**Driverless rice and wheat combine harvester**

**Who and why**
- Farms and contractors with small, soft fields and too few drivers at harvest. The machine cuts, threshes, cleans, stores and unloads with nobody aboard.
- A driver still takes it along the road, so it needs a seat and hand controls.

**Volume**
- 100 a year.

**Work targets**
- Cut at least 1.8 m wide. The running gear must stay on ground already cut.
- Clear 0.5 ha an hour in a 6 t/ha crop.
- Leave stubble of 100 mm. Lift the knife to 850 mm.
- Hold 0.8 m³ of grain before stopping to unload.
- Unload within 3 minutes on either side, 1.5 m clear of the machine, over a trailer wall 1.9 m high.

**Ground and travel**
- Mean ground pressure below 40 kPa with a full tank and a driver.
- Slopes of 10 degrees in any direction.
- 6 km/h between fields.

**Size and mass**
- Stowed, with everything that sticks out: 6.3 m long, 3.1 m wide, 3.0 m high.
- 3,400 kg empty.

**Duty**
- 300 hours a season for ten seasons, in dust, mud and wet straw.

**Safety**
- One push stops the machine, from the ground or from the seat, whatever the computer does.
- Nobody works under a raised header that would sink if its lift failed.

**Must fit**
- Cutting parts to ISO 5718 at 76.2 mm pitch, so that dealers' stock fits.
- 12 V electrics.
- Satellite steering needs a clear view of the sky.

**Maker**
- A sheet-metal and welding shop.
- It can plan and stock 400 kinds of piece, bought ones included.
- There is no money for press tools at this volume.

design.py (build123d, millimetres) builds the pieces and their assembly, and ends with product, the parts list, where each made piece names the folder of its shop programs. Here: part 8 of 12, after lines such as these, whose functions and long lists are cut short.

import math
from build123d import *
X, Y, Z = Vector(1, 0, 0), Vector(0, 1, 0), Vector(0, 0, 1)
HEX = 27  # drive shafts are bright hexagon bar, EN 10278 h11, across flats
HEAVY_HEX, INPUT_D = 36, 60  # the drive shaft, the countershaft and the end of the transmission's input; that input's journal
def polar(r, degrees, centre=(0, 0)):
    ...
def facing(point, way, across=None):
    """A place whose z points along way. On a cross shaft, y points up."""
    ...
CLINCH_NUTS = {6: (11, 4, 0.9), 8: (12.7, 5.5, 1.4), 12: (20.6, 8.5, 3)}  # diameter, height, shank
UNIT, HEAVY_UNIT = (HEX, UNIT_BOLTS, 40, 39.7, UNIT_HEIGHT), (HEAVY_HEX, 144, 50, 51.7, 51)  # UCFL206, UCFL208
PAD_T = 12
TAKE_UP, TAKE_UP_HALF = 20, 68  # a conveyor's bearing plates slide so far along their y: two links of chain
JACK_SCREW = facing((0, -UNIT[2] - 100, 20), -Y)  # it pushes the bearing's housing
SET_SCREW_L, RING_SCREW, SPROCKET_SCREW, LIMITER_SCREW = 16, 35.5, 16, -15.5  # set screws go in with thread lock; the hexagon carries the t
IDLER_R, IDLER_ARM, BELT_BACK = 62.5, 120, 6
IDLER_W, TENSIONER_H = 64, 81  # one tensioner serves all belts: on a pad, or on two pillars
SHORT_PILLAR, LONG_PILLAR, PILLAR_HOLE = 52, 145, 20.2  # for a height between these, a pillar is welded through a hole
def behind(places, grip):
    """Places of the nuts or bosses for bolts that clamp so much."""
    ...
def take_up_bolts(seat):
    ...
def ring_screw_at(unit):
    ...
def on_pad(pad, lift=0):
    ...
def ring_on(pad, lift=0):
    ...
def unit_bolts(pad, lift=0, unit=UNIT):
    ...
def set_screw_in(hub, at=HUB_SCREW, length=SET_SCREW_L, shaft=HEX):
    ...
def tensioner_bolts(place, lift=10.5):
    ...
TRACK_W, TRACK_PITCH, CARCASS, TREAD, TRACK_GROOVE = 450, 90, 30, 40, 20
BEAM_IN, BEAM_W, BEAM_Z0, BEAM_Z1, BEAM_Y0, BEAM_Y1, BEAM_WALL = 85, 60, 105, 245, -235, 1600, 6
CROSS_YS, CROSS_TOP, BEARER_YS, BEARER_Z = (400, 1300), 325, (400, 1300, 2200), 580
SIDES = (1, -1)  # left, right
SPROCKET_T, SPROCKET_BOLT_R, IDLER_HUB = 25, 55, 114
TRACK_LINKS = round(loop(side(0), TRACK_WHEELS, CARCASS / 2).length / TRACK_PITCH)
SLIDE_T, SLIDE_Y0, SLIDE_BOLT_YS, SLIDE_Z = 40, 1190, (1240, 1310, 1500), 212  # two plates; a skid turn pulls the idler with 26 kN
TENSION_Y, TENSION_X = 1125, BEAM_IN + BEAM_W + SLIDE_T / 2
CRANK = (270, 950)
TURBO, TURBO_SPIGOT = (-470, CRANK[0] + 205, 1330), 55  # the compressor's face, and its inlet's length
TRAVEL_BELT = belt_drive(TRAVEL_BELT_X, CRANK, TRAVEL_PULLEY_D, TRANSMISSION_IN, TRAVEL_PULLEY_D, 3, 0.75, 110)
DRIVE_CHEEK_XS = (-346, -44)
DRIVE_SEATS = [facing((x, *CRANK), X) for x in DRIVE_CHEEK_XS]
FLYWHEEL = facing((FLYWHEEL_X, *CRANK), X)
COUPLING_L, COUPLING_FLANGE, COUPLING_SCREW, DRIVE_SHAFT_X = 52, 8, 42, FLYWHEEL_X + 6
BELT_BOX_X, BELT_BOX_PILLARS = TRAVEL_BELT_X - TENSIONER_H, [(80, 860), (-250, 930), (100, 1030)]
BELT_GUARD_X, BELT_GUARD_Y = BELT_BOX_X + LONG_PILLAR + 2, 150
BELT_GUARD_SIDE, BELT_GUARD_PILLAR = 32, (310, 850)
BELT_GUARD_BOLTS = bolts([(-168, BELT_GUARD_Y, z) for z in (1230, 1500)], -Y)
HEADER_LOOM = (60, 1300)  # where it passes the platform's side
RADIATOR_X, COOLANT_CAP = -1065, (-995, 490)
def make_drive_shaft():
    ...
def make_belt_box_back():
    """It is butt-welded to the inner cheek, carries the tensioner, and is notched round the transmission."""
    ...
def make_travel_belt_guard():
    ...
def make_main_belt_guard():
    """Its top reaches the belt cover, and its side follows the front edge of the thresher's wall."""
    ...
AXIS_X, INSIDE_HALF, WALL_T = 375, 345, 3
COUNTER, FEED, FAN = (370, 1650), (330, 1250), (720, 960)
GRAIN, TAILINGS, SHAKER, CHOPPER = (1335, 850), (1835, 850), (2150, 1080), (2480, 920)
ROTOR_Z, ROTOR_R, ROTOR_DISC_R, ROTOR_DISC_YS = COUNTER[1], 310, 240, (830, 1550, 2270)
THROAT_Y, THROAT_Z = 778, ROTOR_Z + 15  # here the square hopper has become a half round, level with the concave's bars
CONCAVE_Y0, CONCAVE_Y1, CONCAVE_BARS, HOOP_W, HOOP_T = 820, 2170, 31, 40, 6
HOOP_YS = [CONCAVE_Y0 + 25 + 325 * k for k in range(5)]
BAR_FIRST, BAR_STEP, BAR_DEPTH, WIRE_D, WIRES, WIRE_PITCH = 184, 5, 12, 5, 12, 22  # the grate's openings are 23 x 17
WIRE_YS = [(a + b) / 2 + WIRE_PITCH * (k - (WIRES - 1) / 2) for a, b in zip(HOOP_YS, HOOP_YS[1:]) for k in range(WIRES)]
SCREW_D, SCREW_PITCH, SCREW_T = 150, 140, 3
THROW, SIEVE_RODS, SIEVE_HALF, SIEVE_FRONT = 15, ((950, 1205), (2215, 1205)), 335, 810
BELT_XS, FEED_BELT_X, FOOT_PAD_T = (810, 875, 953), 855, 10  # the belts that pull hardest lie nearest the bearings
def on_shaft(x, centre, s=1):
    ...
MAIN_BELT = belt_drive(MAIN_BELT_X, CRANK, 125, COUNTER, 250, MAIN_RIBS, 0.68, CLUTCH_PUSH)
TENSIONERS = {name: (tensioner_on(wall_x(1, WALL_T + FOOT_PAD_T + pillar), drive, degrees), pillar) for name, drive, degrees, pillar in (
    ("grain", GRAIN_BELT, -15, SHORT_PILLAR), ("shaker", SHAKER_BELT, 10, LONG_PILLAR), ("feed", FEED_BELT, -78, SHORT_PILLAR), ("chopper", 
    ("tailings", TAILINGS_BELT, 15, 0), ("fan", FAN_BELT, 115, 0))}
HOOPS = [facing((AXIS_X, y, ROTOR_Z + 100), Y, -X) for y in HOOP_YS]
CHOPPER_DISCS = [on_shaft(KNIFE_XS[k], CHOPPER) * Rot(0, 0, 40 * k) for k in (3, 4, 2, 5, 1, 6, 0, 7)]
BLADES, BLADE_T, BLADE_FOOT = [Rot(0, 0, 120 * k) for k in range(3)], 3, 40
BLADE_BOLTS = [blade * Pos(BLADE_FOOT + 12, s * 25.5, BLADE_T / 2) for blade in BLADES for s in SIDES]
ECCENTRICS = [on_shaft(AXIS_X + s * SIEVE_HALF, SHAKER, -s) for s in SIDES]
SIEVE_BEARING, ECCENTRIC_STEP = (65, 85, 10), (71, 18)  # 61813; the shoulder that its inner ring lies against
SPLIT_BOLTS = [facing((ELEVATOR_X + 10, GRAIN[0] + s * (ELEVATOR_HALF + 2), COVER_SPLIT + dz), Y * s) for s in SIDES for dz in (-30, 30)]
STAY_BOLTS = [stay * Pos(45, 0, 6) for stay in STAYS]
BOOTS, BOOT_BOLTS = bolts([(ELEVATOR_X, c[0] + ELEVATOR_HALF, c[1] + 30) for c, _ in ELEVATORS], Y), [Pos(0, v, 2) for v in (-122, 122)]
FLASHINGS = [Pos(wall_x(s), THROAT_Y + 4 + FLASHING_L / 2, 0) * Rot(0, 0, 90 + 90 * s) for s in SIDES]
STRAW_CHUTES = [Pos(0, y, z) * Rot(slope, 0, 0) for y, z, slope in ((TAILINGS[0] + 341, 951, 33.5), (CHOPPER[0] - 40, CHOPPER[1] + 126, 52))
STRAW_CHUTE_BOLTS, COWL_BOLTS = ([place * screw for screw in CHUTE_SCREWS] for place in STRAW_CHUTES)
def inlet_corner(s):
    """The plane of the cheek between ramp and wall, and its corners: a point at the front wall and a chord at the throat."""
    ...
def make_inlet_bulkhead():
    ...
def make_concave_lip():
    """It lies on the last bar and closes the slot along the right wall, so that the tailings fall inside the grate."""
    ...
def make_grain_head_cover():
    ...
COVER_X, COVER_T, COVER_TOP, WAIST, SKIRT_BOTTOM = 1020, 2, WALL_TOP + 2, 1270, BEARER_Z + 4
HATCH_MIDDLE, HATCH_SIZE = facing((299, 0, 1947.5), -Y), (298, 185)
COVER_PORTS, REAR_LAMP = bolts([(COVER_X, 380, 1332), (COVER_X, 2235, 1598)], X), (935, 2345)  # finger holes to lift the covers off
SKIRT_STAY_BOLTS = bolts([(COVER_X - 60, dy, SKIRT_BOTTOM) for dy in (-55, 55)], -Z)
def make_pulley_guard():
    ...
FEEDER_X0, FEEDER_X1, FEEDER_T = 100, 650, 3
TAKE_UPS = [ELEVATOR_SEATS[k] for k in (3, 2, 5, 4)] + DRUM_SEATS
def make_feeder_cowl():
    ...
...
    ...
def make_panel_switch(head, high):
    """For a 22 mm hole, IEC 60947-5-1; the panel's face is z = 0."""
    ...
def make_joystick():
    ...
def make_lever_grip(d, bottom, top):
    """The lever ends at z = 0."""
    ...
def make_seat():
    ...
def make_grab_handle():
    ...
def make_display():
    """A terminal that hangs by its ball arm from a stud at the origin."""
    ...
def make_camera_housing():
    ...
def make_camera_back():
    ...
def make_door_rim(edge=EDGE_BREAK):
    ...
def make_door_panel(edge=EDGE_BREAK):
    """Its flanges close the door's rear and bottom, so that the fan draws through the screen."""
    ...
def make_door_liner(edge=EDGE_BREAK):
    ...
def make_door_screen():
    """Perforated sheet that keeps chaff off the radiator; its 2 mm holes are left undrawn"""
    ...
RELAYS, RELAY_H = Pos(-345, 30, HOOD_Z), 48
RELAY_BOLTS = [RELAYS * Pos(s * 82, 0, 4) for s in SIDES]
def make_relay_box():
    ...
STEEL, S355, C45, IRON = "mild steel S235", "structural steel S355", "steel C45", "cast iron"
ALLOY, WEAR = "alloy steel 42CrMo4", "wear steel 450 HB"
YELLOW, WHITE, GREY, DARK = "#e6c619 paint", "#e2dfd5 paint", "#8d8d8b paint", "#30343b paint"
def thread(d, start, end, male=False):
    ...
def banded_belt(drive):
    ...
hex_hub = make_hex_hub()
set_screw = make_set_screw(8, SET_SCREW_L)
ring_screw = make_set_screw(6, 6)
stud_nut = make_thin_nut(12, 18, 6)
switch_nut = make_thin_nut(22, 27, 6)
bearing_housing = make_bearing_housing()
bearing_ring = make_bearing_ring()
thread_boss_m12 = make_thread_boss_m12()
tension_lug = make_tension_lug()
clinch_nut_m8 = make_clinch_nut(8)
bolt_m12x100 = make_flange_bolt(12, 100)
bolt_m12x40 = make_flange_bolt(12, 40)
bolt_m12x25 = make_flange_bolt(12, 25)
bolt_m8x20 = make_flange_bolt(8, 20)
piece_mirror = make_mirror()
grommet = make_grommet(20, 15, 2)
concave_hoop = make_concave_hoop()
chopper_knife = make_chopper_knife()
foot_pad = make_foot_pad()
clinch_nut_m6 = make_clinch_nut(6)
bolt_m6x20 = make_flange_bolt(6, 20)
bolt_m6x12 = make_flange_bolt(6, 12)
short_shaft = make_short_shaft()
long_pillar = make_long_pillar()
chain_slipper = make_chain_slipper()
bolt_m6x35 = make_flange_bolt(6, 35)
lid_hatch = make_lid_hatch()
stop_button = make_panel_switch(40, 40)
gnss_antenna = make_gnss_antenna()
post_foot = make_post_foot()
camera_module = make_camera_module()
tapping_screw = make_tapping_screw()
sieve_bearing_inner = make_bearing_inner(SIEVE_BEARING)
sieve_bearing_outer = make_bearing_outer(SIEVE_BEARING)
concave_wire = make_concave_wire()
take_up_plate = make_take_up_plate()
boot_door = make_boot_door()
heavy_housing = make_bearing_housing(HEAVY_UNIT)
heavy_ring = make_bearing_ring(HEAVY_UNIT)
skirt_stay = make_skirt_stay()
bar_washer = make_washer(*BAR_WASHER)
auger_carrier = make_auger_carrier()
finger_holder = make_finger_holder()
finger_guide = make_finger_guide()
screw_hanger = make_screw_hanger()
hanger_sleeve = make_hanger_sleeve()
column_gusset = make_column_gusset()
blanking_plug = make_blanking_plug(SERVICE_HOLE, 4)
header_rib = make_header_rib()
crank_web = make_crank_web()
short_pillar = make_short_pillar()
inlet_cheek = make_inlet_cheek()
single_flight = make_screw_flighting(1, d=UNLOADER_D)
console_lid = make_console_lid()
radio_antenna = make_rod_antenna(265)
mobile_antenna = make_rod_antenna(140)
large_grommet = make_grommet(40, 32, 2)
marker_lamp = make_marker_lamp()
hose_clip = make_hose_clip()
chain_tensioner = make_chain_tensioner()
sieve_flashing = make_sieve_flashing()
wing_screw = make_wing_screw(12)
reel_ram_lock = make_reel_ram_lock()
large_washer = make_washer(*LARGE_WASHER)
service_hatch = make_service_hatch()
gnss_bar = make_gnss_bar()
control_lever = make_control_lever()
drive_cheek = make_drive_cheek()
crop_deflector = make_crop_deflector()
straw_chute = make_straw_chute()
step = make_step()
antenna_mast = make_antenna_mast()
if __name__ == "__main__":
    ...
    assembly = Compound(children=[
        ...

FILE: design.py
        facing((THROTTLE[0], BOX_Y0, THROTTLE[1]), -Y) * make_panel_switch(46, 70),  # Throttle knob-1
        facing((THROTTLE[0], BOX_Y0, THROTTLE[1]), -Y) * Pos(0, 0, -2) * Rot(180, 0, 0) * switch_nut,  # Switch nut-3
        Location() * console_lid,  # Console lid-1
        *[place * bolt_m6x12 for place in BOX_LID_BOLTS],  # Bolt M6x12
        facing((STOP_BUTTON[0], CONSOLE_BACK, STOP_BUTTON[1]), Y) * stop_button,  # Stop button-2
        facing((STOP_BUTTON[0], CONSOLE_BACK, STOP_BUTTON[1]), Y) * Pos(0, 0, -3) * Rot(180, 0, 0) * switch_nut,  # Switch nut-4
        Pos(POLE[0], DISPLAY_Y, BEAM_UPPER - 3) * make_display(),  # Display-1
        Pos(POLE[0], DISPLAY_Y, BEAM_UPPER) * stud_nut,  # Stud nut-4
        Pos(*JOYSTICK, CONSOLE_TOP + 3) * make_joystick(),  # Joystick-1
        Pos(*LEVERS[0], HOOD_Z) * control_lever,  # Control lever-1
        Pos(*LEVERS[1], HOOD_Z) * control_lever,  # Control lever-2
        Pos(*SEAT, HOOD_Z) * make_seat(),  # Seat-1
        *[place * bolt_m6x12 for place in JOYSTICK_BOLTS + LEVER_BOLTS + SEAT_BOLTS],  # Bolt M6x12
        Pos(*LEVERS[0], HOOD_Z + LEVER_H) * make_lever_grip(56, -25, 125),  # Travel grip-1
        Pos(*LEVERS[1], HOOD_Z + LEVER_H) * make_lever_grip(28, -70, 5),  # Clutch grip-1
        RIGHT_MIRROR * piece_mirror,  # Mirror-2
        Pos(POLE[0], ROD_ANTENNAS[0][0], BEAM_UPPER + ROD_ANTENNAS[0][1]) * radio_antenna,  # Radio antenna-1
        Pos(POLE[0], ROD_ANTENNAS[1][0], BEAM_UPPER) * radio_antenna,  # Radio antenna-2
        Pos(POLE[0], ROD_ANTENNAS[2][0], BEAM_UPPER + ROD_ANTENNAS[2][1]) * mobile_antenna,  # Mobile antenna-1
        Pos(POLE[0], ROD_ANTENNAS[3][0], BEAM_UPPER) * mobile_antenna,  # Mobile antenna-2
        *[facing((POLE[0], y, BEAM_UPPER - 3), -Z) * stud_nut for y, _ in ROD_ANTENNAS],  # Stud nut
        Pos(GNSS[0]) * gnss_antenna,  # GNSS antenna-2
        CAMERA_AT * make_camera_housing(),  # Camera housing-1
        *[CAMERA_AT * lens * camera_module for lens in LENSES],  # Camera module
        CAMERA_AT * make_camera_back(),  # Camera back-1
        *[CAMERA_AT * screw * tapping_screw for screw in CAMERA_SCREWS],  # Tapping screw
        *[place * bolt_m8x20 for place in PLATFORM_BOLTS[:4]],  # Bolt M8x20
        Location() * make_door_liner(),  # Door liner-1
        *[place * clinch_nut_m6 for place in behind(DOOR_BOLTS, 6)],  # Clinch nut M6
        Location() * make_door_rim(),  # Door rim-1
        Location() * make_door_panel(),  # Door panel-1
        *[place * clinch_nut_m6 for place in behind(SCREEN_BOLTS, 3)],  # Clinch nut M6
        *[place * post_foot for place in DOOR_FEET],  # Post foot
        Location() * make_grab_handle(),  # Grab handle-1
        Location() * make_door_screen(),  # Door screen-1
        *[b * Pos(0, 0, 1.5) * wing_screw for b in SCREEN_BOLTS],  # Wing screw M6x12
        *[place * bolt_m8x20 for place in PLATFORM_BOLTS[4:]],  # Bolt M8x20
        *[place * bolt_m6x12 for place in DOOR_BOLTS],  # Bolt M6x12
        *[place * Pos(0, -THROW, ECCENTRIC_STEP[1] - SIEVE_BEARING[2]) * sieve_bearing_inner for place in ECCENTRICS],  # Sieve bearing inner
        *[place * Pos(0, -THROW, ECCENTRIC_STEP[1] - SIEVE_BEARING[2]) * sieve_bearing_outer for place in ECCENTRICS],  # Sieve bearing outer
        *[inlet_corner(s)[0].offset(-1.5 * s).location * inlet_cheek for s in SIDES],  # Inlet cheek
        Location() * make_inlet_bulkhead(),  # Inlet bulkhead-1

        Pos(0, THROAT_Y + HOOP_W / 2 - HOOP_YS[0], THROAT_Z - ROTOR_Z) * HOOPS[0] * concave_hoop,  # Concave hoop-6
        *[facing((AXIS_X, y, ROTOR_Z), Y, -X) * Rot(0, 0, BAR_FIRST - 1) * concave_wire for y in WIRE_YS],  # Concave wire
        Location() * make_concave_lip(),  # Concave lip-1
        *[place * blade * chopper_knife for place in CHOPPER_DISCS for blade in BLADES],  # Chopper knife
        *[place * b * bolt_m6x12 for place in CHOPPER_DISCS for b in BLADE_BOLTS],  # Bolt M6x12
        Location() * make_feeder_cowl(),  # Feeder cowl-1
        *[place * take_up_plate for place in TAKE_UPS],  # Take up plate
        *[place * Pos(0, -TAKE_UP_HALF - 5, JACK_SCREW.position.Z) * Rot(180, 0, 0) * Pos(0, -TENSION_Y, -SLIDE_Z) * tension_lug for place in TAKE_UPS],  # Tension lug
        *[b * bolt_m6x20 for place in TAKE_UPS for b in take_up_bolts(place)],  # Bolt M6x20
        *[place * bolt_m6x20 for frame in STRAP_BOLTS for place in frame],  # Bolt M6x20
        *[place * bolt_m6x20 for place in BLOCK_BOLTS],  # Bolt M6x20
        *[nut * clinch_nut_m6 for place, t in zip(TAKE_UPS, (3, 2, 3, 2, FEEDER_T, FEEDER_T)) for nut in behind(take_up_bolts(place), PAD_T + t)],  # Clinch nut M6
        *[place * JACK_SCREW * bolt_m12x100 for place in TAKE_UPS],  # Bolt M12x100
        *[place * boot_door for place in BOOTS],  # Boot door
        *[place * b * bolt_m6x12 for place in BOOTS for b in BOOT_BOLTS],  # Bolt M6x12
        *[place * nut * clinch_nut_m6 for place in BOOTS for nut in behind(BOOT_BOLTS, 5)],  # Clinch nut M6
        Location() * make_pulley_guard(),  # Pulley guard-1
        *[Pos(0, y, 0) * skirt_stay for y in BEARER_YS],  # Skirt stay
        *[Pos(0, y, 0) * b * bolt_m6x12 for y in BEARER_YS for b in SKIRT_STAY_BOLTS],  # Bolt M6x12
        *[place * large_washer for place in STUD_ENDS],  # Large washer
        *[place * facing((BAR_WASHER_X, 0, 0), X) * bar_washer for place in BAR_PLACES],  # Bar washer
        *[place * BAR_BOLT * bolt_m6x35 for place in BAR_PLACES],  # Bolt M6x35
        Pos(RIB_X, 0, 0) * header_rib,  # Header rib-2
        Location() * make_long_shaft_guard(),  # Long shaft guard-1
        Location() * make_short_shaft_guard(),  # Short shaft guard-1
        Location() * make_knife_cover(),  # Knife cover-1
        *[on_shaft(-HALF_CUT - SIDE_T, c, -1) * long_pillar for c in KNIFE_COVER_PILLARS],  # Long pillar
        *[on_shaft(-HALF_CUT - SIDE_T, c, -1) * long_pillar for c in IDLER_COVER_PILLARS],  # Long pillar
        *[on_shaft(KNIFE_COVER_X, c, -1) * bolt_m8x20 for c in KNIFE_COVER_PILLARS + IDLER_COVER_PILLARS],  # Bolt M8x20
        *[on_pad(place) * bearing_housing for place in FINGER_SEATS[1:]],  # Bearing housing
        *[ring_on(place) * bearing_ring for place in FINGER_SEATS[1:]],  # Bearing ring
        *[set_screw_in(ring_on(place), RING_SCREW, 6) * ring_screw for place in FINGER_SEATS[1:]],  # Ring screw
        *[b * bolt_m12x25 for place in FINGER_SEATS for b in unit_bolts(place)],  # Bolt M12x25
        *[place * auger_carrier for place in FINGER_SEATS],  # Auger carrier
        *[place * b * bolt_m6x12 for place in FINGER_SEATS for b in CARRIER_BOLTS],  # Bolt M6x12
        *[place * finger_holder for place in FINGERS],  # Finger holder
        *[place * finger_guide for place in FINGER_GUIDES],  # Finger guide
        *[place * b * bolt_m6x12 for place in FINGER_GUIDES for b in FINGER_GUIDE_BOLTS],  # Bolt M6x12
        on_shaft(AUGER_STUB_X + 2, AUGER) * auger_carrier,  # Auger carrier-5
        on_shaft(FINGER_X0 - 4, AUGER, -1) * make_finger_axle(),  # Finger axle-1
        on_shaft(FINGER_X0 - PAD_T, AUGER) * crank_web,  # Crank web-1
        Location() * make_finger_pin(),  # Finger pin-1
        on_shaft(FINGER_X1, AUGER) * crank_web,  # Crank web-2
        on_shaft(FINGER_X1 + 4, AUGER) * short_shaft,  # Short shaft-5
        on_shaft(FINGER_X1 + PAD_T, FINGER_PIN) * bolt_m12x40,  # Bolt M12x40-25
        on_shaft(-HALF_CUT, AUGER) * Rot(0, 0, 90) * auger_carrier,  # Auger carrier-6
        *[TUBE_SHAFT * Pos(0, 0, x) * screw_hanger for x in HANGER_XS],  # Screw hanger
        *[TUBE_SHAFT * Pos(0, 0, x) * hanger_sleeve for x in HANGER_XS],  # Hanger sleeve
        *[place * Pos(0, 0, TUBE_WALL) * bolt_m12x25 for place in HANGER_SEATS],  # Bolt M12x25
        *[SLEW_RING * Pos(0, 0, -FLANGE_T) * Rot(0, 0, 60 * k + 12 * s) * column_gusset for k in range(6) for s in SIDES],  # Column gusset
        Pos(*OIL_CAP, FLOOR_Z) * blanking_plug,  # Blanking plug-1
        Pos(*COOLANT_CAP, HOOD_Z) * blanking_plug,  # Blanking plug-2
        RELAYS * make_relay_box(),  # Relay box-1
        *[place * clinch_nut_m6 for place in behind(RELAY_BOLTS, 7)],  # Clinch nut M6
        *[place * bolt_m6x12 for place in RELAY_BOLTS],  # Bolt M6x12
        *[on_shaft(BEAM_W / 2 - ARM_X, c) * thread_boss_m12 for c in FOLLOWERS],  # Thread boss M12
        *[b * short_pillar for place, pillar in TENSIONERS.values() if pillar == SHORT_PILLAR for b in tensioner_bolts(place, -pillar)],  # Short pillar
        *[b * long_pillar for b in tensioner_bolts(TENSIONERS["shaker"][0], -LONG_PILLAR)],  # Long pillar
        *[place * clinch_nut_m8 for place in behind(STAY_BOLTS, 6 + WALL_T)],  # Clinch nut M8
        *[TANK_SHAFT * Pos(0, 0, TANK_Y0 + 25 + SCREW_PITCH * k) * single_flight for k in (9, 10)],  # Single flight
        *[BOX_FLIP * place * clinch_nut_m6 for place in behind(BOX_LID_BOLTS, 5)],  # Clinch nut M6
        BOX_FLIP * console_lid,  # Console lid-2
        *[BOX_FLIP * place * bolt_m6x12 for place in BOX_LID_BOLTS],  # Bolt M6x12
        *[set_screw_in(TUBE_SHAFT, x + s * SLEEVE_SCREW) * set_screw for x in HANGER_XS for s in SIDES],  # Set screw
        *[on_pillar(k, SLIPPER_T) * chain_slipper for k in (0, 1)],  # Chain slipper
        *[Pos(POLE[0], y, BEAM_UPPER) * stud_nut for y, raised in ROD_ANTENNAS if raised],  # Stud nut
        *[place * large_grommet for place in COVER_PORTS],  # Large grommet
        Pos(*REAR_LAMP, COVER_TOP) * marker_lamp,  # Marker lamp-2
        *[BOOM * place * clinch_nut_m6 for place in behind(SPOUT_SIDE_BOLTS, 3)],  # Clinch nut M6
        *[BOOM * place * bolt_m6x12 for place in SPOUT_SIDE_BOLTS],  # Bolt M6x12
        Pos(DRIVE_CHEEK_XS[0], 0, 0) * drive_cheek,  # Drive cheek-1
        Pos(DRIVE_CHEEK_XS[1], 0, 0) * drive_cheek,  # Drive cheek-2
        set_screw_in(FLYWHEEL, COUPLING_SCREW, shaft=HEAVY_HEX) * set_screw,  # Set screw-45
        on_shaft(DRIVE_SHAFT_X, CRANK) * make_drive_shaft(),  # Drive shaft-1
        *[on_pad(place) * heavy_housing for place in DRIVE_SEATS],  # Heavy bearing housing
        *[ring_on(place) * heavy_ring for place in DRIVE_SEATS],  # Heavy bearing ring
        *[b * bolt_m12x25 for place in DRIVE_SEATS for b in unit_bolts(place, unit=HEAVY_UNIT)],  # Bolt M12x25
        *[set_screw_in(ring_on(place), ring_screw_at(HEAVY_UNIT), 6, HEAVY_HEX) * ring_screw for place in DRIVE_SEATS],  # Ring screw
        Location() * make_belt_box_back(),  # Belt box back-1
        Location() * make_travel_belt_guard(),  # Travel belt guard-1
        Location() * make_main_belt_guard(),  # Main belt guard-1
        *[on_shaft(BELT_BOX_X, c) * long_pillar for c in BELT_BOX_PILLARS],  # Long pillar
        *[on_shaft(BELT_GUARD_X, c) * bolt_m8x20 for c in BELT_BOX_PILLARS],  # Bolt M8x20
        on_shaft(BELT_GUARD_SIDE - LONG_PILLAR, BELT_GUARD_PILLAR) * long_pillar,  # Long pillar-17
        on_shaft(BELT_GUARD_SIDE + 2, BELT_GUARD_PILLAR) * bolt_m8x20,  # Bolt M8x20-172
        *[place * bolt_m6x12 for place in BELT_GUARD_BOLTS],  # Bolt M6x12
        *[place * clinch_nut_m6 for place in behind(BELT_GUARD_BOLTS, 4)],  # Clinch nut M6
        on_shaft(PLATFORM_X1 + 2, HEADER_LOOM) * grommet,  # Grommet-3
        *[bar * b * Pos(0, 0, -LARGE_WASHER[2]) * large_washer for bar in BAR_PLACES for b in TINE_BOLTS],  # Large washer
        facing(Vector(TURBO) + X * 26, X) * hose_clip,  # Hose clip-2
        CHAIN_TENSIONERS[0] * chain_tensioner,  # Chain tensioner-1
        *[place * bolt_m8x20 for place in tensioner_bolts(CHAIN_TENSIONERS[0])],  # Bolt M8x20
        *[place * short_pillar for place in tensioner_bolts(CHAIN_TENSIONERS[0], -SHORT_PILLAR)],  # Short pillar
        CHAIN_TENSIONERS[1] * chain_tensioner,  # Chain tensioner-2
        *[place * bolt_m8x20 for place in tensioner_bolts(CHAIN_TENSIONERS[1])],  # Bolt M8x20
        *[place * short_pillar for place in tensioner_bolts(CHAIN_TENSIONERS[1], -SHORT_PILLAR)],  # Short pillar
        GUARDS[-1] * make_knife_guard(3),  # End knife guard-1
        Pos(0, 0, DIVIDER_FOOT + 45) * crop_deflector,  # Crop deflector-1
        Pos(0, 0, DIVIDER_FOOT + 45) * Rot(0, 180, 0) * crop_deflector,  # Crop deflector-2
        *[place * sieve_flashing for place in FLASHINGS],  # Sieve flashing
        STRAW_CHUTES[0] * straw_chute,  # Straw chute-1
        *[place * bolt_m6x12 for place in STRAW_CHUTE_BOLTS],  # Bolt M6x12
        *[place * clinch_nut_m6 for place in behind(STRAW_CHUTE_BOLTS, WALL_T + 2)],  # Clinch nut M6
        STRAW_CHUTES[1] * straw_chute,  # Straw chute-2
        *[place * bolt_m6x12 for place in COWL_BOLTS],  # Bolt M6x12
        *[place * clinch_nut_m6 for place in behind(COWL_BOLTS, WALL_T + 2)],  # Clinch nut M6
        *[SPREADER * b * bolt_m8x20 for b in SPREADER_BOLTS],  # Bolt M8x20
        SPREADER * make_spreader_motor(),  # Spreader motor-1
        SPREADER * make_spreader_disc(),  # Spreader disc-1
        LEVEL_SWITCH * make_level_switch(),  # Level switch-1
        behind([LEVEL_SWITCH], TANK_T)[0] * switch_nut,  # Switch nut-5
        SPREADER_LEAD * Pos(0, 0, 1 - TANK_T / 2) * grommet,  # Grommet-4
        ENGINE_HATCHES[0][0] * service_hatch,  # Service hatch-2
        *[ENGINE_HATCHES[0][0] * b * wing_screw for b in HATCH_SCREWS[0]],  # Wing screw M6x12
        *[ENGINE_HATCHES[0][0] * b * clinch_nut_m6 for b in behind(HATCH_SCREWS[0], 5)],  # Clinch nut M6
        ENGINE_HATCHES[1][0] * HATCH_MIDDLE.inverse() * lid_hatch,  # Lid hatch-3
        *[ENGINE_HATCHES[1][0] * b * wing_screw for b in HATCH_SCREWS[1]],  # Wing screw M6x12
        *[ENGINE_HATCHES[1][0] * b * clinch_nut_m6 for b in behind(HATCH_SCREWS[1], 5)],  # Clinch nut M6
        STEPS[2] * step,  # Step-1
        STEPS[0] * step,  # Step-2
        STEPS[1] * step,  # Step-3
        RAM_LOCKS[0] * make_header_ram_lock(),  # Header ram lock-1
        *[place * reel_ram_lock for place in RAM_LOCKS[1:]],  # Reel ram lock
        LOCK_SCREWS[0] * wing_screw,  # Wing screw M6x12-15
        *[place * wing_screw for place in LOCK_SCREWS[1:]],  # Wing screw M6x12
        Location() * make_grain_head_cover(),  # Grain head cover-1
        *[place * bolt_m6x12 for place in SPLIT_BOLTS],  # Bolt M6x12
        *[place * clinch_nut_m6 for place in behind(SPLIT_BOLTS, 5)],  # Clinch nut M6
        SLIPPERS[0][0] * Pos(0, 0, -FOOT_PAD_T) * foot_pad,  # Foot pad-9
        CHAIN_TENSIONERS[0] * Pos(IDLER_ARM, 0, -TENSIONER_H - SHORT_PILLAR - FOOT_PAD_T) * foot_pad,  # Foot pad-10
        on_shaft(AUGER_STUB_X + 2 + PAD_T, AUGER) * hex_hub,  # Hex hub-10
        on_shaft(PAD_T - HALF_CUT, AUGER) * hex_hub,  # Hex hub-11
        *[TANK_SHAFT * Pos(0, 0, TANK_Y0 + 25 + SCREW_PITCH * k) * single_flight for k in range(9)],  # Single flight
        *[COLUMN_SHAFT * Pos(0, 0, TANK_SCREW_Z + 95 + SCREW_PITCH * k) * single_flight for k in range(9)],  # Single flight
        *[TUBE_SHAFT * Pos(0, 0, SCREW_STARTS[0] + 59 + SCREW_PITCH * k) * single_flight for k in range(9)],  # Single flight
        *[TUBE_SHAFT * Pos(0, 0, SCREW_STARTS[1] + 59 + SCREW_PITCH * k) * single_flight for k in range(9)],  # Single flight
        *[TUBE_SHAFT * Pos(0, 0, SCREW_STARTS[2] + 59 + SCREW_PITCH * k) * single_flight for k in range(9)],  # Single flight
        *[BOOM * place * clinch_nut_m6 for place in behind(SPOUT_APEX_BOLTS, 3)],  # Clinch nut M6
        *[BOOM * place * bolt_m6x12 for place in SPOUT_APEX_BOLTS],  # Bolt M6x12
        *[place * clinch_nut_m6 for place in behind(RIM_BOLTS, 2)],  # Clinch nut M6
        *[place * bolt_m6x12 for place in RIM_BOLTS],  # Bolt M6x12
        *[place * clinch_nut_m6 for place in behind(LINER_BOLTS, 3)],  # Clinch nut M6
        *[place * bolt_m6x12 for place in LINER_BOLTS],  # Bolt M6x12
        *[Pos(0, 0, -drop) * gnss_bar for drop in CANOPY_RAIL_DROPS],  # GNSS bar
        GROUND_STOPS[1] * stop_button,  # Stop button-3
        behind(GROUND_STOPS[1:], 2)[0] * switch_nut,  # Switch nut-6
        *[Pos(foot) * antenna_mast for foot in MAST_FEET],  # Antenna mast
    ])
    HANDS = (("left", 1), ("right", -1))
    CROSS_SHAFTS = {"countershaft": COUNTER, "feeder shaft": FEED, "fan": FAN, "grain auger": GRAIN, "tailings auger": TAILINGS, "sieve crank": SHAKER, "chopper": CHOPPER}
    LIFT_AXIS = -Plane(TURRET).y_dir
    product = {
        "name": "Driverless tracked rice and wheat combine harvester",
        "yearly": 100,
        "pieces": {
            "Bearing pad": {"folder": "bearing_pad", "material": STEEL, "finish": DARK},
            "Hex hub": {"folder": "hex_hub", "material": S355, "finish": DARK},
            "Set screw": {"bought": "ISO4026 M8x16"},
            "Ring screw": {"bought": "ISO4026 M6x6"},
            "Stud nut": {"bought": "ISO4035 M12"},
            "Switch nut": {"bought": "ring nut M22 x 1 for panel switches", "material": "PA6-GF30", "finish": "black plastic", "grams": 3, "threads": [thread(22, (0, 0, 0), (0, 0, 6))]},
            "Bearing housing": {"bought": "oval flanged bearing unit UCFL206 with 27 mm hexagon bore and grub screws, bolts 117 apart", "material": "cast iron", "finish": DARK, "grams": 790},
            "Bearing ring": {"bought": "oval flanged bearing unit UCFL206 with 27 mm hexagon bore and grub screws, bolts 117 apart", "material": "bearing steel 100Cr6", "finish": "bright steel", "grams": 140, "threads": [thread(6, (0, HEX / 2, RING_SCREW), (0, HEX / 2 + 6, RING_SCREW))]},
            "Pulley 120": {"folder": "pulley_120", "material": IRON, "finish": DARK},
            "Pulley 180": {"folder": "pulley_180", "material": IRON, "finish": DARK},
            "Pulley 280": {"folder": "pulley_280", "material": IRON, "finish": DARK},
            "Track beam": {"folder": "track_beam", "material": S355, "finish": DARK},
            "Cross beam": {"folder": "cross_beam", "material": S355, "finish": DARK},
            "Frame post": {"folder": "frame_post", "material": S355, "finish": DARK},
            "Carrier post": {"folder": "carrier_post", "material": S355, "finish": DARK},
            "Bearer": {"folder": "bearer", "material": S355, "finish": DARK},
            "Under rail": {"folder": "under_rail", "material": S355, "finish": DARK},
            "Long rail": {"folder": "long_rail", "material": S355, "finish": DARK},
            "Thresher rail": {"folder": "thresher_rail", "material": S355, "finish": DARK},
            "Idler slide": {"folder": "idler_slide", "material": S355, "finish": DARK},
            "Thread boss M12": {"folder": "thread_boss_m12", "material": S355, "finish": DARK},
            "Axle cheek": {"folder": "axle_cheek", "material": STEEL, "finish": DARK},
            "Track guide": {"folder": "track_guide", "material": STEEL, "finish": DARK},
            "Fuel tank": {"bought": "rotomoulded diesel tank 100 litres on a steel tray, with vented cap and fuel cock for 8 mm hose", "material": "HDPE and steel", "finish": "black plastic", "grams": 15500},
            "Axle plate": {"folder": "axle_plate", "material": S355, "finish": DARK},
            "Tension lug": {"folder": "tension_lug", "material": S355, "finish": DARK},
            "Engine deck": {"folder": "engine_deck", "material": STEEL, "finish": DARK},
            "Rear deck": {"folder": "rear_deck", "material": STEEL, "finish": DARK},
            "Roller axle": {"folder": "roller_axle", "material": ALLOY, "finish": DARK},
            "Idler axle": {"folder": "idler_axle", "material": ALLOY, "finish": DARK},
            "Track roller": {"folder": "track_roller", "material": IRON, "finish": DARK},
            "Track idler": {"folder": "track_idler", "material": IRON, "finish": DARK},
            "Drive sprocket": {"folder": "drive_sprocket", "material": C45, "finish": DARK},
            "Roller bearing inner": {"bought": "BEARING 6205"},
            "Roller bearing outer": {"bought": "BEARING 6205"},
            "Idler bearing inner": {"bought": "deep groove ball bearing 6208-2RS, 40 x 80 x 18", "material": "bearing steel 100Cr6", "finish": "bright steel", "grams": 130},
            "Idler bearing outer": {"bought": "deep groove ball bearing 6208-2RS, 40 x 80 x 18", "material": "bearing steel 100Cr6", "finish": "bright steel", "grams": 240},
            "Idler seal": {"bought": "triple-lip shaft seal 50 x 80 x 7, NBR", "material": "rubber NBR", "finish": "black rubber", "grams": 45},
            "Idler cap": {"bought": "end cap VK 80 x 7, NBR on steel", "material": "rubber NBR", "finish": "black rubber", "grams": 50},
            "Idler circlip": {"bought": "shaft circlip DIN 471 40 x 1.75, groove 37.5 x 1.85", "material": "spring steel", "finish": "blackened steel", "grams": 6},
            "Main fuse": {"bought": "fuse holder with a bolt-in MIDI fuse 32 V 60 A and cover", "material": "PA6-GF30", "finish": "black plastic", "grams": 70},
            "Mud seal": {"bought": "triple-lip shaft seal 32 x 52 x 7, NBR", "material": "rubber NBR", "finish": "black rubber", "grams": 18},
            "Hub cap": {"bought": "end cap VK 52 x 7, NBR on steel", "material": "rubber NBR", "finish": "black rubber", "grams": 22},
            "Axle circlip": {"bought": "shaft circlip DIN 471 25 x 1.2, groove 23.9 x 1.3", "material": "spring steel", "finish": "blackened steel", "grams": 2},
            "Rubber track": {"bought": f"rubber track {TRACK_W} x {TRACK_PITCH} x {TRACK_LINKS}, steel cores and cords", "material": "rubber NR", "finish": "black rubber", "grams": 135000, "flexible": True},
            "Transmission": {"bought": "hydrostatic transmission 45 cm3 with three-range gearbox 25:1, 19:1 and 14:1, steering clutches, spring brake 1800 N m, stepper control and output encoders", "material": "cast iron", "finish": DARK, "grams": 165000},
            "Half shaft": {"bought": "hydrostatic transmission 45 cm3 with three-range gearbox 25:1, 19:1 and 14:1, steering clutches, spring brake 1800 N m, stepper control and output encoders", "material": "steel", "finish": "bright steel", "grams": 5903, "threads": [thread(12, (*polar(SPROCKET_BOLT_R, 60 * k), -SPROCKET_T / 2), (*polar(SPROCKET_BOLT_R, 60 * k), -SPROCKET_T / 2 - 18)) for k in range(6)]},
            "Transmission input": {"bought": "hydrostatic transmission 45 cm3 with three-range gearbox 25:1, 19:1 and 14:1, steering clutches, spring brake 1800 N m, stepper control and output encoders", "material": "steel", "finish": "bright steel", "grams": 3500},
            "Engine": {"bought": "four-cylinder turbo diesel engine 72 kW at 2400 rpm with alternator 12 V 90 A, starter, gear pump 160 bar, fuel solenoid, crank pickup, SAE 7.5 flywheel with flexible coupling (500 N m, 2 mm and 3 degrees of offset, 36 mm hexagon bore), spark-arresting silencer, heat shields, tailpipe and rubber mounts", "material": "cast iron", "finish": DARK, "grams": 291000},
            "Crankshaft": {"bought": "four-cylinder turbo diesel engine 72 kW at 2400 rpm with alternator 12 V 90 A, starter, gear pump 160 bar, fuel solenoid, crank pickup, SAE 7.5 flywheel with flexible coupling (500 N m, 2 mm and 3 degrees of offset, 36 mm hexagon bore), spark-arresting silencer, heat shields, tailpipe and rubber mounts", "material": "steel", "finish": "bright steel", "grams": 27200, "threads": [thread(8, (0, HEAVY_HEX / 2, COUPLING_SCREW), (0, 33, COUPLING_SCREW))]},
            "Radiator": {"bought": "radiator with oil cooler and cowl, 540 x 760", "material": "aluminium", "finish": "black paint", "grams": 32000},
            "Battery": {"bought": "lead starter battery 12 V 100 Ah with hold-down foot", "material": "PP", "finish": "black plastic", "grams": 25000},
            "Thread boss M8": {"folder": "thread_boss_m8", "material": S355, "finish": DARK},
            "Clinch nut M8": {"bought": "self-clinching nut M8, hardened steel, for a hole of 10.5", "material": "steel", "finish": "zinc steel", "grams": 3.7, "threads": [thread(8, (0, 0, -CLINCH_NUTS[8][2]), (0, 0, CLINCH_NUTS[8][1]))]},
            "Bolt M12x100": {"bought": "serrated hex flange bolt M12 x 100, class 8.8, zinc plated, DIN 6921", "material": "steel, class 8.8", "finish": "zinc steel", "grams": 120, "threads": [thread(12, (0, 0, 0), (0, 0, -100), male=True)]},
            "Bolt M12x40": {"bought": "serrated hex flange bolt M12 x 40, class 8.8, zinc plated, DIN 6921", "material": "steel, class 8.8", "finish": "zinc steel", "grams": 66, "threads": [thread(12, (0, 0, 0), (0, 0, -40), male=True)]},
            "Bolt M12x25": {"bought": "serrated hex flange bolt M12 x 25, class 8.8, zinc plated, DIN 6921", "material": "steel, class 8.8", "finish": "zinc steel", "grams": 53, "threads": [thread(12, (0, 0, 0), (0, 0, -25), male=True)]},
            "Bolt M8x20": {"bought": "serrated hex flange bolt M8 x 20, class 8.8, zinc plated, DIN 6921", "material": "steel, class 8.8", "finish": "zinc steel", "grams": 19, "threads": [thread(8, (0, 0, 0), (0, 0, -20), male=True)]},
            "Travel belt": banded_belt(TRAVEL_BELT),
            "Work lamp": {"bought": "work lamp 12 V 35 W, 120 x 108", "material": "PA6-GF30", "finish": "black plastic", "grams": 450, "threads": [thread(8, (0, 0, 0), (0, 0, 18))]},
            "Lamp glass": {"bought": "work lamp 12 V 35 W, 120 x 108", "material": "glass", "finish": "#d9dcd8 plastic", "grams": 90},
            "Mirror": {"bought": "rear-view mirror 136 x 244 with clamp for a 14 mm arm", "material": "ABS", "finish": "black plastic", "grams": 550},
            "Grommet": {"bought": "rubber grommet for a 20 mm hole, 20 x 15, 2 to 2.5 mm panel", "material": "rubber", "finish": "black rubber", "grams": 2, "flexible": True},
            "Large grommet": {"bought": "rubber grommet for a 40 mm hole, 40 x 32, 2 to 3 mm panel", "material": "rubber", "finish": "black rubber", "grams": 7, "flexible": True},
            "Edge guard": {"bought": "rubber edge guard strip for 3 mm sheet, cut to 433", "material": "rubber", "finish": "black rubber", "grams": 20, "flexible": True},

            "Left thresher wall": {"folder": "left_thresher_wall", "material": STEEL, "finish": DARK},
            "Right thresher wall": {"folder": "right_thresher_wall", "material": STEEL, "finish": DARK},
            "Grain elevator trunk": {"folder": "grain_elevator_trunk", "material": STEEL, "finish": DARK},
            "Tailings elevator trunk": {"folder": "tailings_elevator_trunk", "material": STEEL, "finish": DARK},
            "Concave hoop": {"folder": "concave_hoop", "material": STEEL, "finish": DARK},
            "Concave bar": {"folder": "concave_bar", "material": S355, "finish": DARK},
            "Thresher front wall": {"folder": "thresher_front_wall", "material": STEEL, "finish": DARK},
            "Thresher rear wall": {"folder": "thresher_rear_wall", "material": STEEL, "finish": DARK},
            "Inlet ramp": {"folder": "inlet_ramp", "material": STEEL, "finish": DARK},
            "Fan scroll": {"folder": "fan_scroll", "material": STEEL, "finish": DARK},
            "Chopper floor": {"folder": "chopper_floor", "material": STEEL, "finish": DARK},
            "Fan star": {"folder": "fan_star", "material": STEEL, "finish": DARK},
            "Fan blade": {"folder": "fan_blade", "material": STEEL, "finish": DARK},
            "Rotor disc": {"folder": "rotor_disc", "material": STEEL, "finish": DARK},
            "Inlet disc": {"folder": "inlet_disc", "material": STEEL, "finish": DARK},
            "Sieve side": {"folder": "sieve_side", "material": STEEL, "finish": DARK},
            "Upper sieve": {"folder": "upper_sieve", "material": STEEL, "finish": DARK},
            "Lower sieve": {"folder": "lower_sieve", "material": STEEL, "finish": DARK},
            "Grain elevator cover": {"folder": "grain_elevator_cover", "material": STEEL, "finish": DARK},
            "Tailings elevator cover": {"folder": "tailings_elevator_cover", "material": STEEL, "finish": DARK},
            "Sleeve flange": {"folder": "sleeve_flange", "material": STEEL, "finish": DARK},
            "Guide vane": {"folder": "guide_vane", "material": STEEL, "finish": DARK},
            "Chopper comb": {"folder": "chopper_comb", "material": WEAR, "finish": DARK},
            "Chopper knife": {"bought": "mower knife section ISO 5718, 76 x 80 x 3, edges ground and hardened to 52 HRC, holes 51 apart", "material": "steel", "finish": "bright steel", "grams": 98},
            "Toothed bar": {"folder": "toothed_bar", "material": WEAR, "finish": DARK},
            "Fan bridge": {"folder": "fan_bridge", "material": STEEL, "finish": DARK},
            "Chopper tube": {"folder": "chopper_tube", "material": STEEL, "finish": DARK},
            "Rotor tube": {"folder": "rotor_tube", "material": STEEL, "finish": DARK},
            "Inlet drum": {"folder": "inlet_drum", "material": STEEL, "finish": DARK},
            "Auger sleeve": {"folder": "auger_sleeve", "material": STEEL, "finish": DARK},
            "Grain chute": {"folder": "grain_chute", "material": STEEL, "finish": DARK},
            "Tailings chute": {"folder": "tailings_chute", "material": STEEL, "finish": DARK},
            "Cover rail": {"folder": "cover_rail", "material": STEEL, "finish": DARK},
            "Sieve rod": {"folder": "sieve_rod", "material": STEEL, "finish": "zinc steel"},
            "Hood pillar": {"folder": "hood_pillar", "material": STEEL, "finish": DARK},
            "Inlet flight": {"folder": "inlet_flight", "material": STEEL, "finish": DARK},
            "Pivot cheek": {"folder": "pivot_cheek", "material": STEEL, "finish": DARK},
            "Elevator hood": {"folder": "elevator_hood", "material": STEEL, "finish": DARK},
            "Head roof": {"folder": "head_roof", "material": STEEL, "finish": DARK},
            "Head front": {"folder": "head_front", "material": STEEL, "finish": DARK},
            "Pivot tie": {"folder": "pivot_tie", "material": S355, "finish": DARK},
            "Foot pad": {"folder": "foot_pad", "material": STEEL, "finish": DARK},
            "Sieve guide": {"folder": "sieve_guide", "material": "acetal (POM)", "finish": "#e8e6df plastic"},
            "Sieve yoke": {"folder": "sieve_yoke", "material": "acetal (POM)", "finish": "#e8e6df plastic"},
            "Pivot bush": {"folder": "pivot_bush", "material": S355, "finish": DARK},
            "Trunnion": {"folder": "trunnion", "material": IRON, "finish": "oiled steel"},
            "Sieve eccentric": {"folder": "sieve_eccentric", "material": IRON, "finish": "oiled steel"},
            "Clinch nut M6": {"bought": "CLINCH M6"},
            "Bolt M6x20": {"bought": "serrated hex flange bolt M6 x 20, class 8.8, zinc plated, DIN 6921", "material": "steel, class 8.8", "finish": "zinc steel", "grams": 9.6, "threads": [thread(6, (0, 0, 0), (0, 0, -20), male=True)]},
            "Cross auger flighting": {"bought": "cold-rolled helicoid auger flighting 150 x 31 x 140 pitch, 3 mm, right hand, cut to 840", "material": "mild steel S235", "finish": "zinc steel", "grams": 2677},
            "Shaker shaft": {"folder": "shaker_shaft", "material": S355, "finish": "zinc steel"},
            "Cross shaft": {"folder": "cross_shaft", "material": S355, "finish": "zinc steel"},
            "Rotor gearbox": {"bought": "bevel gearbox 2:1, 600 N m, hollow shafts for 36 and 27 mm hexagon, with speed pickup", "material": "cast iron", "finish": DARK, "grams": 19000},
            "Rotor gearbox input": {"bought": "bevel gearbox 2:1, 600 N m, hollow shafts for 36 and 27 mm hexagon, with speed pickup", "material": "steel", "finish": "bright steel", "grams": 850},
            "Rotor gearbox output": {"bought": "bevel gearbox 2:1, 600 N m, hollow shafts for 36 and 27 mm hexagon, with speed pickup", "material": "steel", "finish": "bright steel", "grams": 875},
            "Rotor shaft": {"folder": "rotor_shaft", "material": ALLOY, "finish": DARK},
            "Countershaft": {"folder": "countershaft", "material": ALLOY, "finish": "zinc steel"},
            "Bolt M6x12": {"bought": "serrated hex flange bolt M6 x 12, class 8.8, zinc plated, DIN 6921", "material": "steel, class 8.8", "finish": "zinc steel", "grams": 7.9, "threads": [thread(6, (0, 0, 0), (0, 0, -12), male=True)]},
            "Short shaft": {"folder": "short_shaft", "material": S355, "finish": DARK},
            "Sprocket 13": {"bought": "sprocket 12B-1, 13 teeth, 27 mm hexagon bore, tapped for a set screw", "material": "steel", "finish": "blackened steel", "grams": 594, "threads": [thread(8, (0, HEX / 2, SPROCKET_SCREW), (0, 26, SPROCKET_SCREW))]},
            "Grain paddle chain": {"bought": "elevator chain 12B-1 with rubber paddles 100 x 57, 146 pitches", "material": "steel", "finish": "blackened steel", "grams": 4600},
            "Tailings paddle chain": {"bought": "elevator chain 12B-1 with rubber paddles 100 x 57, 106 pitches", "material": "steel", "finish": "blackened steel", "grams": 3300},
            "Clutch actuator": {"bought": "electric belt clutch: linear actuator 12 V 5 A, 1500 N, 150 mm, self-locking, with potentiometer, and a flat idler 125 x 106 on two ball bearings in a carrier with a compression spring 4.5 x 38, free length 140, 10 N/mm", "material": "aluminium", "finish": "grey paint", "grams": 3400},
            "Clutch rod": {"bought": "electric belt clutch: linear actuator 12 V 5 A, 1500 N, 150 mm, self-locking, with potentiometer, and a flat idler 125 x 106 on two ball bearings in a carrier with a compression spring 4.5 x 38, free length 140, 10 N/mm", "material": "steel", "finish": "bright steel", "grams": 2870},
            "Clutch idler": {"bought": "electric belt clutch: linear actuator 12 V 5 A, 1500 N, 150 mm, self-locking, with potentiometer, and a flat idler 125 x 106 on two ball bearings in a carrier with a compression spring 4.5 x 38, free length 140, 10 N/mm", "material": "steel", "finish": "zinc steel", "grams": 3370},
            "Feeder side": {"folder": "feeder_side", "material": STEEL, "finish": YELLOW},
            "Feeder lid": {"folder": "feeder_lid", "material": STEEL, "finish": YELLOW},
            "Feeder floor": {"folder": "feeder_floor", "material": STEEL, "finish": YELLOW},
            "Feeder hatch": {"folder": "feeder_hatch", "material": STEEL, "finish": YELLOW},
            "Feeder guard": {"folder": "feeder_guard", "material": STEEL, "finish": YELLOW},
            "Ram beam": {"folder": "ram_beam", "material": S355, "finish": YELLOW},
            "Feeder flange": {"folder": "feeder_flange", "material": S355, "finish": YELLOW},
            "Feeder pillar": {"folder": "feeder_pillar", "material": STEEL, "finish": YELLOW},
            "Long pillar": {"folder": "long_pillar", "material": STEEL, "finish": DARK},
            "Feeder drum": {"folder": "feeder_drum", "material": STEEL, "finish": YELLOW},
            "Drum end": {"folder": "drum_end", "material": STEEL, "finish": YELLOW},
            "Header ram pin": {"bought": "cylinder flag pin 30 x 63, zinc plated", "material": "steel C45", "finish": "zinc steel", "grams": 450},
            "Tube ram pin": {"bought": "cylinder flag pin 20 x 53, zinc plated", "material": "steel C45", "finish": "zinc steel", "grams": 195},
            "Slat chain": {"bought": "feeder conveyor 3136 long: two endless chains 12B-1 of 165 pitches, one an offset link, with 14 riveted slats", "material": "steel", "finish": "blackened steel", "grams": 19440},
            "Sprocket 27": {"bought": "sprocket 12B-1, 27 teeth, 27 mm hexagon bore, tapped for a set screw", "material": "steel", "finish": "blackened steel", "grams": 1941, "threads": [thread(8, (0, HEX / 2, SPROCKET_SCREW), (0, 26, SPROCKET_SCREW))]},
            "Drum shaft": {"folder": "drum_shaft", "material": S355, "finish": "zinc steel"},
            "Main belt": banded_belt(MAIN_BELT),
            "Header ram barrel": {"bought": "hydraulic cylinder 63/35 x 300, eye ends for 30 mm pins, 180 bar, with holding valve and stroke potentiometer", "material": "steel", "finish": "black paint", "grams": 7289},
            "Header ram rod": {"bought": "hydraulic cylinder 63/35 x 300, eye ends for 30 mm pins, 180 bar, with holding valve and stroke potentiometer", "material": "steel", "finish": "chrome", "grams": 4460},
            "Header side": {"folder": "header_side", "material": S355, "finish": YELLOW},
            "Side doubler": {"folder": "side_doubler", "material": STEEL, "finish": YELLOW},
            "Lever bracket": {"folder": "lever_bracket", "material": STEEL, "finish": YELLOW},
            "Knife lever": {"folder": "knife_lever", "material": WEAR, "finish": DARK},
            "Chain slipper": {"folder": "chain_slipper", "material": "acetal (POM)", "finish": "#e8e6df plastic"},
            "Short pillar": {"folder": "short_pillar", "material": STEEL, "finish": YELLOW},
            "Header trough": {"folder": "header_trough", "material": STEEL, "finish": YELLOW},
            "Reel tower": {"folder": "reel_tower", "material": STEEL, "finish": YELLOW},
            "Chain cover": {"folder": "chain_cover", "material": STEEL, "finish": YELLOW},
            "Left divider": {"folder": "left_divider", "material": STEEL, "finish": YELLOW},
            "Right divider": {"folder": "right_divider", "material": STEEL, "finish": YELLOW},
            "Left divider skirt": {"folder": "left_divider_skirt", "material": STEEL, "finish": YELLOW},
            "Right divider skirt": {"folder": "right_divider_skirt", "material": STEEL, "finish": YELLOW},
            "Knife hoop": {"folder": "knife_hoop", "material": STEEL, "finish": YELLOW},
            "Lamp bracket": {"folder": "lamp_bracket", "material": STEEL, "finish": YELLOW},
            "Header beam": {"folder": "header_beam", "material": STEEL, "finish": YELLOW},
            "Trough beam": {"folder": "trough_beam", "material": STEEL, "finish": YELLOW},
            "Auger finger": {"bought": "combine auger finger 16 x 144, hardened, M12 end, thread lock", "material": "steel", "finish": "zinc steel", "grams": 245, "threads": [thread(12, (0, 0, FINGER_ROOT), (0, 0, FINGER_ROOT - 22), male=True)]},
            "Auger drum": {"folder": "auger_drum", "material": STEEL, "finish": YELLOW},
            "Cutter beam": {"folder": "cutter_beam", "material": STEEL, "finish": YELLOW},
            "Header post": {"folder": "header_post", "material": STEEL, "finish": YELLOW},
            "Long auger flight": {"folder": "long_auger_flight", "material": STEEL, "finish": YELLOW},
            "Short auger flight": {"folder": "short_auger_flight", "material": STEEL, "finish": YELLOW},
            "Ram stud": {"folder": "ram_stud", "material": S355, "finish": DARK},
            "Knife crank": {"folder": "knife_crank", "material": STEEL, "finish": DARK},
            "Lever pin": {"bought": "shoulder screw 16 x 16, M12, class 12.9, ISO 7379, thread lock", "material": "steel", "finish": "blackened steel", "grams": 77, "threads": [thread(12, (0, 0, 0), (0, 0, -18), male=True)]},
            "Left mirror arm": {"folder": "left_mirror_arm", "material": STEEL, "finish": DARK},
            "Knife guard": {"bought": "forged double knife guard, 76.2 pitch, hardened", "material": "steel", "finish": "blackened steel", "grams": 1600},
            "End knife guard": {"bought": "forged triple knife guard, 76.2 pitch, hardened", "material": "steel", "finish": "blackened steel", "grams": 2450},
            "Knife": {"bought": "sickle 26 sections at 76.2, serrated and hardened, riveted on a 20 x 6 back with head", "material": "steel", "finish": "bright steel", "grams": 4990},
            "Spider arm": {"folder": "spider_arm", "material": STEEL, "finish": DARK},
            "Spider disc": {"folder": "spider_disc", "material": STEEL, "finish": DARK},
            "Control ring": {"folder": "control_ring", "material": STEEL, "finish": DARK},
            "Rim strap": {"folder": "rim_strap", "material": STEEL, "finish": DARK},
            "Bar crank": {"folder": "bar_crank", "material": STEEL, "finish": DARK},
            "Left reel arm": {"folder": "left_reel_arm", "material": STEEL, "finish": DARK},
            "Right reel arm": {"folder": "right_reel_arm", "material": STEEL, "finish": DARK},
            "Bar bearing": {"folder": "bar_bearing", "material": "acetal (POM)", "finish": "#e8e6df plastic"},
            "End paddle": {"folder": "end_paddle", "material": STEEL, "finish": "#3b4658 paint"},
            "Reel guard": {"folder": "reel_guard", "material": STEEL, "finish": WHITE},
            "Reel guard rim": {"folder": "reel_guard_rim", "material": STEEL, "finish": WHITE},
            "Reel tube": {"folder": "reel_tube", "material": STEEL, "finish": DARK},
            "Tine bar": {"folder": "tine_bar", "material": STEEL, "finish": DARK},
            "Bar journal": {"folder": "bar_journal", "material": STEEL, "finish": DARK},
            "Pivot bar": {"folder": "pivot_bar", "material": S355, "finish": DARK},
            "Double tine": {"folder": "double_tine", "material": "spring steel", "finish": "black paint"},
            "Pivot bolt": {"bought": "hexagon shoulder bolt 22 x 13, M16, class 10.9, thread lock", "material": "steel", "finish": "zinc steel", "grams": 144, "threads": [thread(16, (0, 0, 0), (0, 0, -24), male=True)]},
            "Idler stud": {"bought": "double idler sprocket 12B-1, 35 and 13 teeth, on two ball bearings, captive on an M16 shoulder stud", "material": "steel", "finish": "zinc steel", "grams": 506, "threads": [thread(16, (0, 0, 0), (0, 0, -24), male=True)]},
            "Double sprocket": {"bought": "double idler sprocket 12B-1, 35 and 13 teeth, on two ball bearings, captive on an M16 shoulder stud", "material": "steel", "finish": "blackened steel", "grams": 3873},
            "Follower stud": {"bought": "sealed needle cam follower KR32, 32 x 14, M12 stud with hexagon socket, thread lock", "material": "bearing steel 100Cr6", "finish": "blackened steel", "grams": 40, "threads": [thread(12, (0, 0, 0), (0, 0, -FOLLOWER[3]), male=True)]},
            "Follower roller": {"bought": "sealed needle cam follower KR32, 32 x 14, M12 stud with hexagon socket, thread lock", "material": "bearing steel 100Cr6", "finish": "bright steel", "grams": 65},
            "Knife gearbox": {"bought": "bevel gearbox 1:1, 200 N m, hollow 27 mm hexagon shafts", "material": "cast iron", "finish": DARK, "grams": 3200},
            "Knife gearbox input": {"bought": "bevel gearbox 1:1, 200 N m, hollow 27 mm hexagon shafts", "material": "steel", "finish": "bright steel", "grams": 734},
            "Knife gearbox output": {"bought": "bevel gearbox 1:1, 200 N m, hollow 27 mm hexagon shafts", "material": "steel", "finish": "bright steel", "grams": 547},
            "Knife shaft": {"folder": "knife_shaft", "material": ALLOY, "finish": "zinc steel"},
            "Slip sprocket 37": {"bought": "friction torque limiter 127, set to slip at 400 N m, with sprocket 12B-1, 37 teeth, 27 mm hexagon bore, tapped for a set screw", "material": "steel", "finish": "blackened steel", "grams": 6400, "threads": [thread(8, (0, HEX / 2, LIMITER_SCREW), (0, 63, LIMITER_SCREW))]},
            "Auger chain": {"bought": "roller chain 12B-1, simplex, 64 pitches", "material": "steel", "finish": "blackened steel", "grams": 1774},
            "Bolt M8x35": {"bought": "serrated hex flange bolt M8 x 35, class 8.8, zinc plated, DIN 6921", "material": "steel, class 8.8", "finish": "zinc steel", "grams": 25, "threads": [thread(8, (0, 0, 0), (0, 0, -35), male=True)]},
            "Bolt M6x35": {"bought": "serrated hex flange bolt M6 x 35, class 8.8, zinc plated, DIN 6921", "material": "steel, class 8.8", "finish": "zinc steel", "grams": 13, "threads": [thread(6, (0, 0, 0), (0, 0, -35), male=True)]},
            "Slip sprocket 46": {"bought": "friction torque limiter 127, set to slip at 400 N m, with sprocket 12B-1, 46 teeth, 27 mm hexagon bore, tapped for a set screw", "material": "steel", "finish": "blackened steel", "grams": 8200, "threads": [thread(8, (0, HEX / 2, LIMITER_SCREW), (0, 63, LIMITER_SCREW))]},
            "Reel ram barrel": {"bought": "hydraulic cylinder 32/20 x 175, eye ends for 16 mm pins, 180 bar, with holding valve and stroke potentiometer", "material": "steel", "finish": "black paint", "grams": 1645},
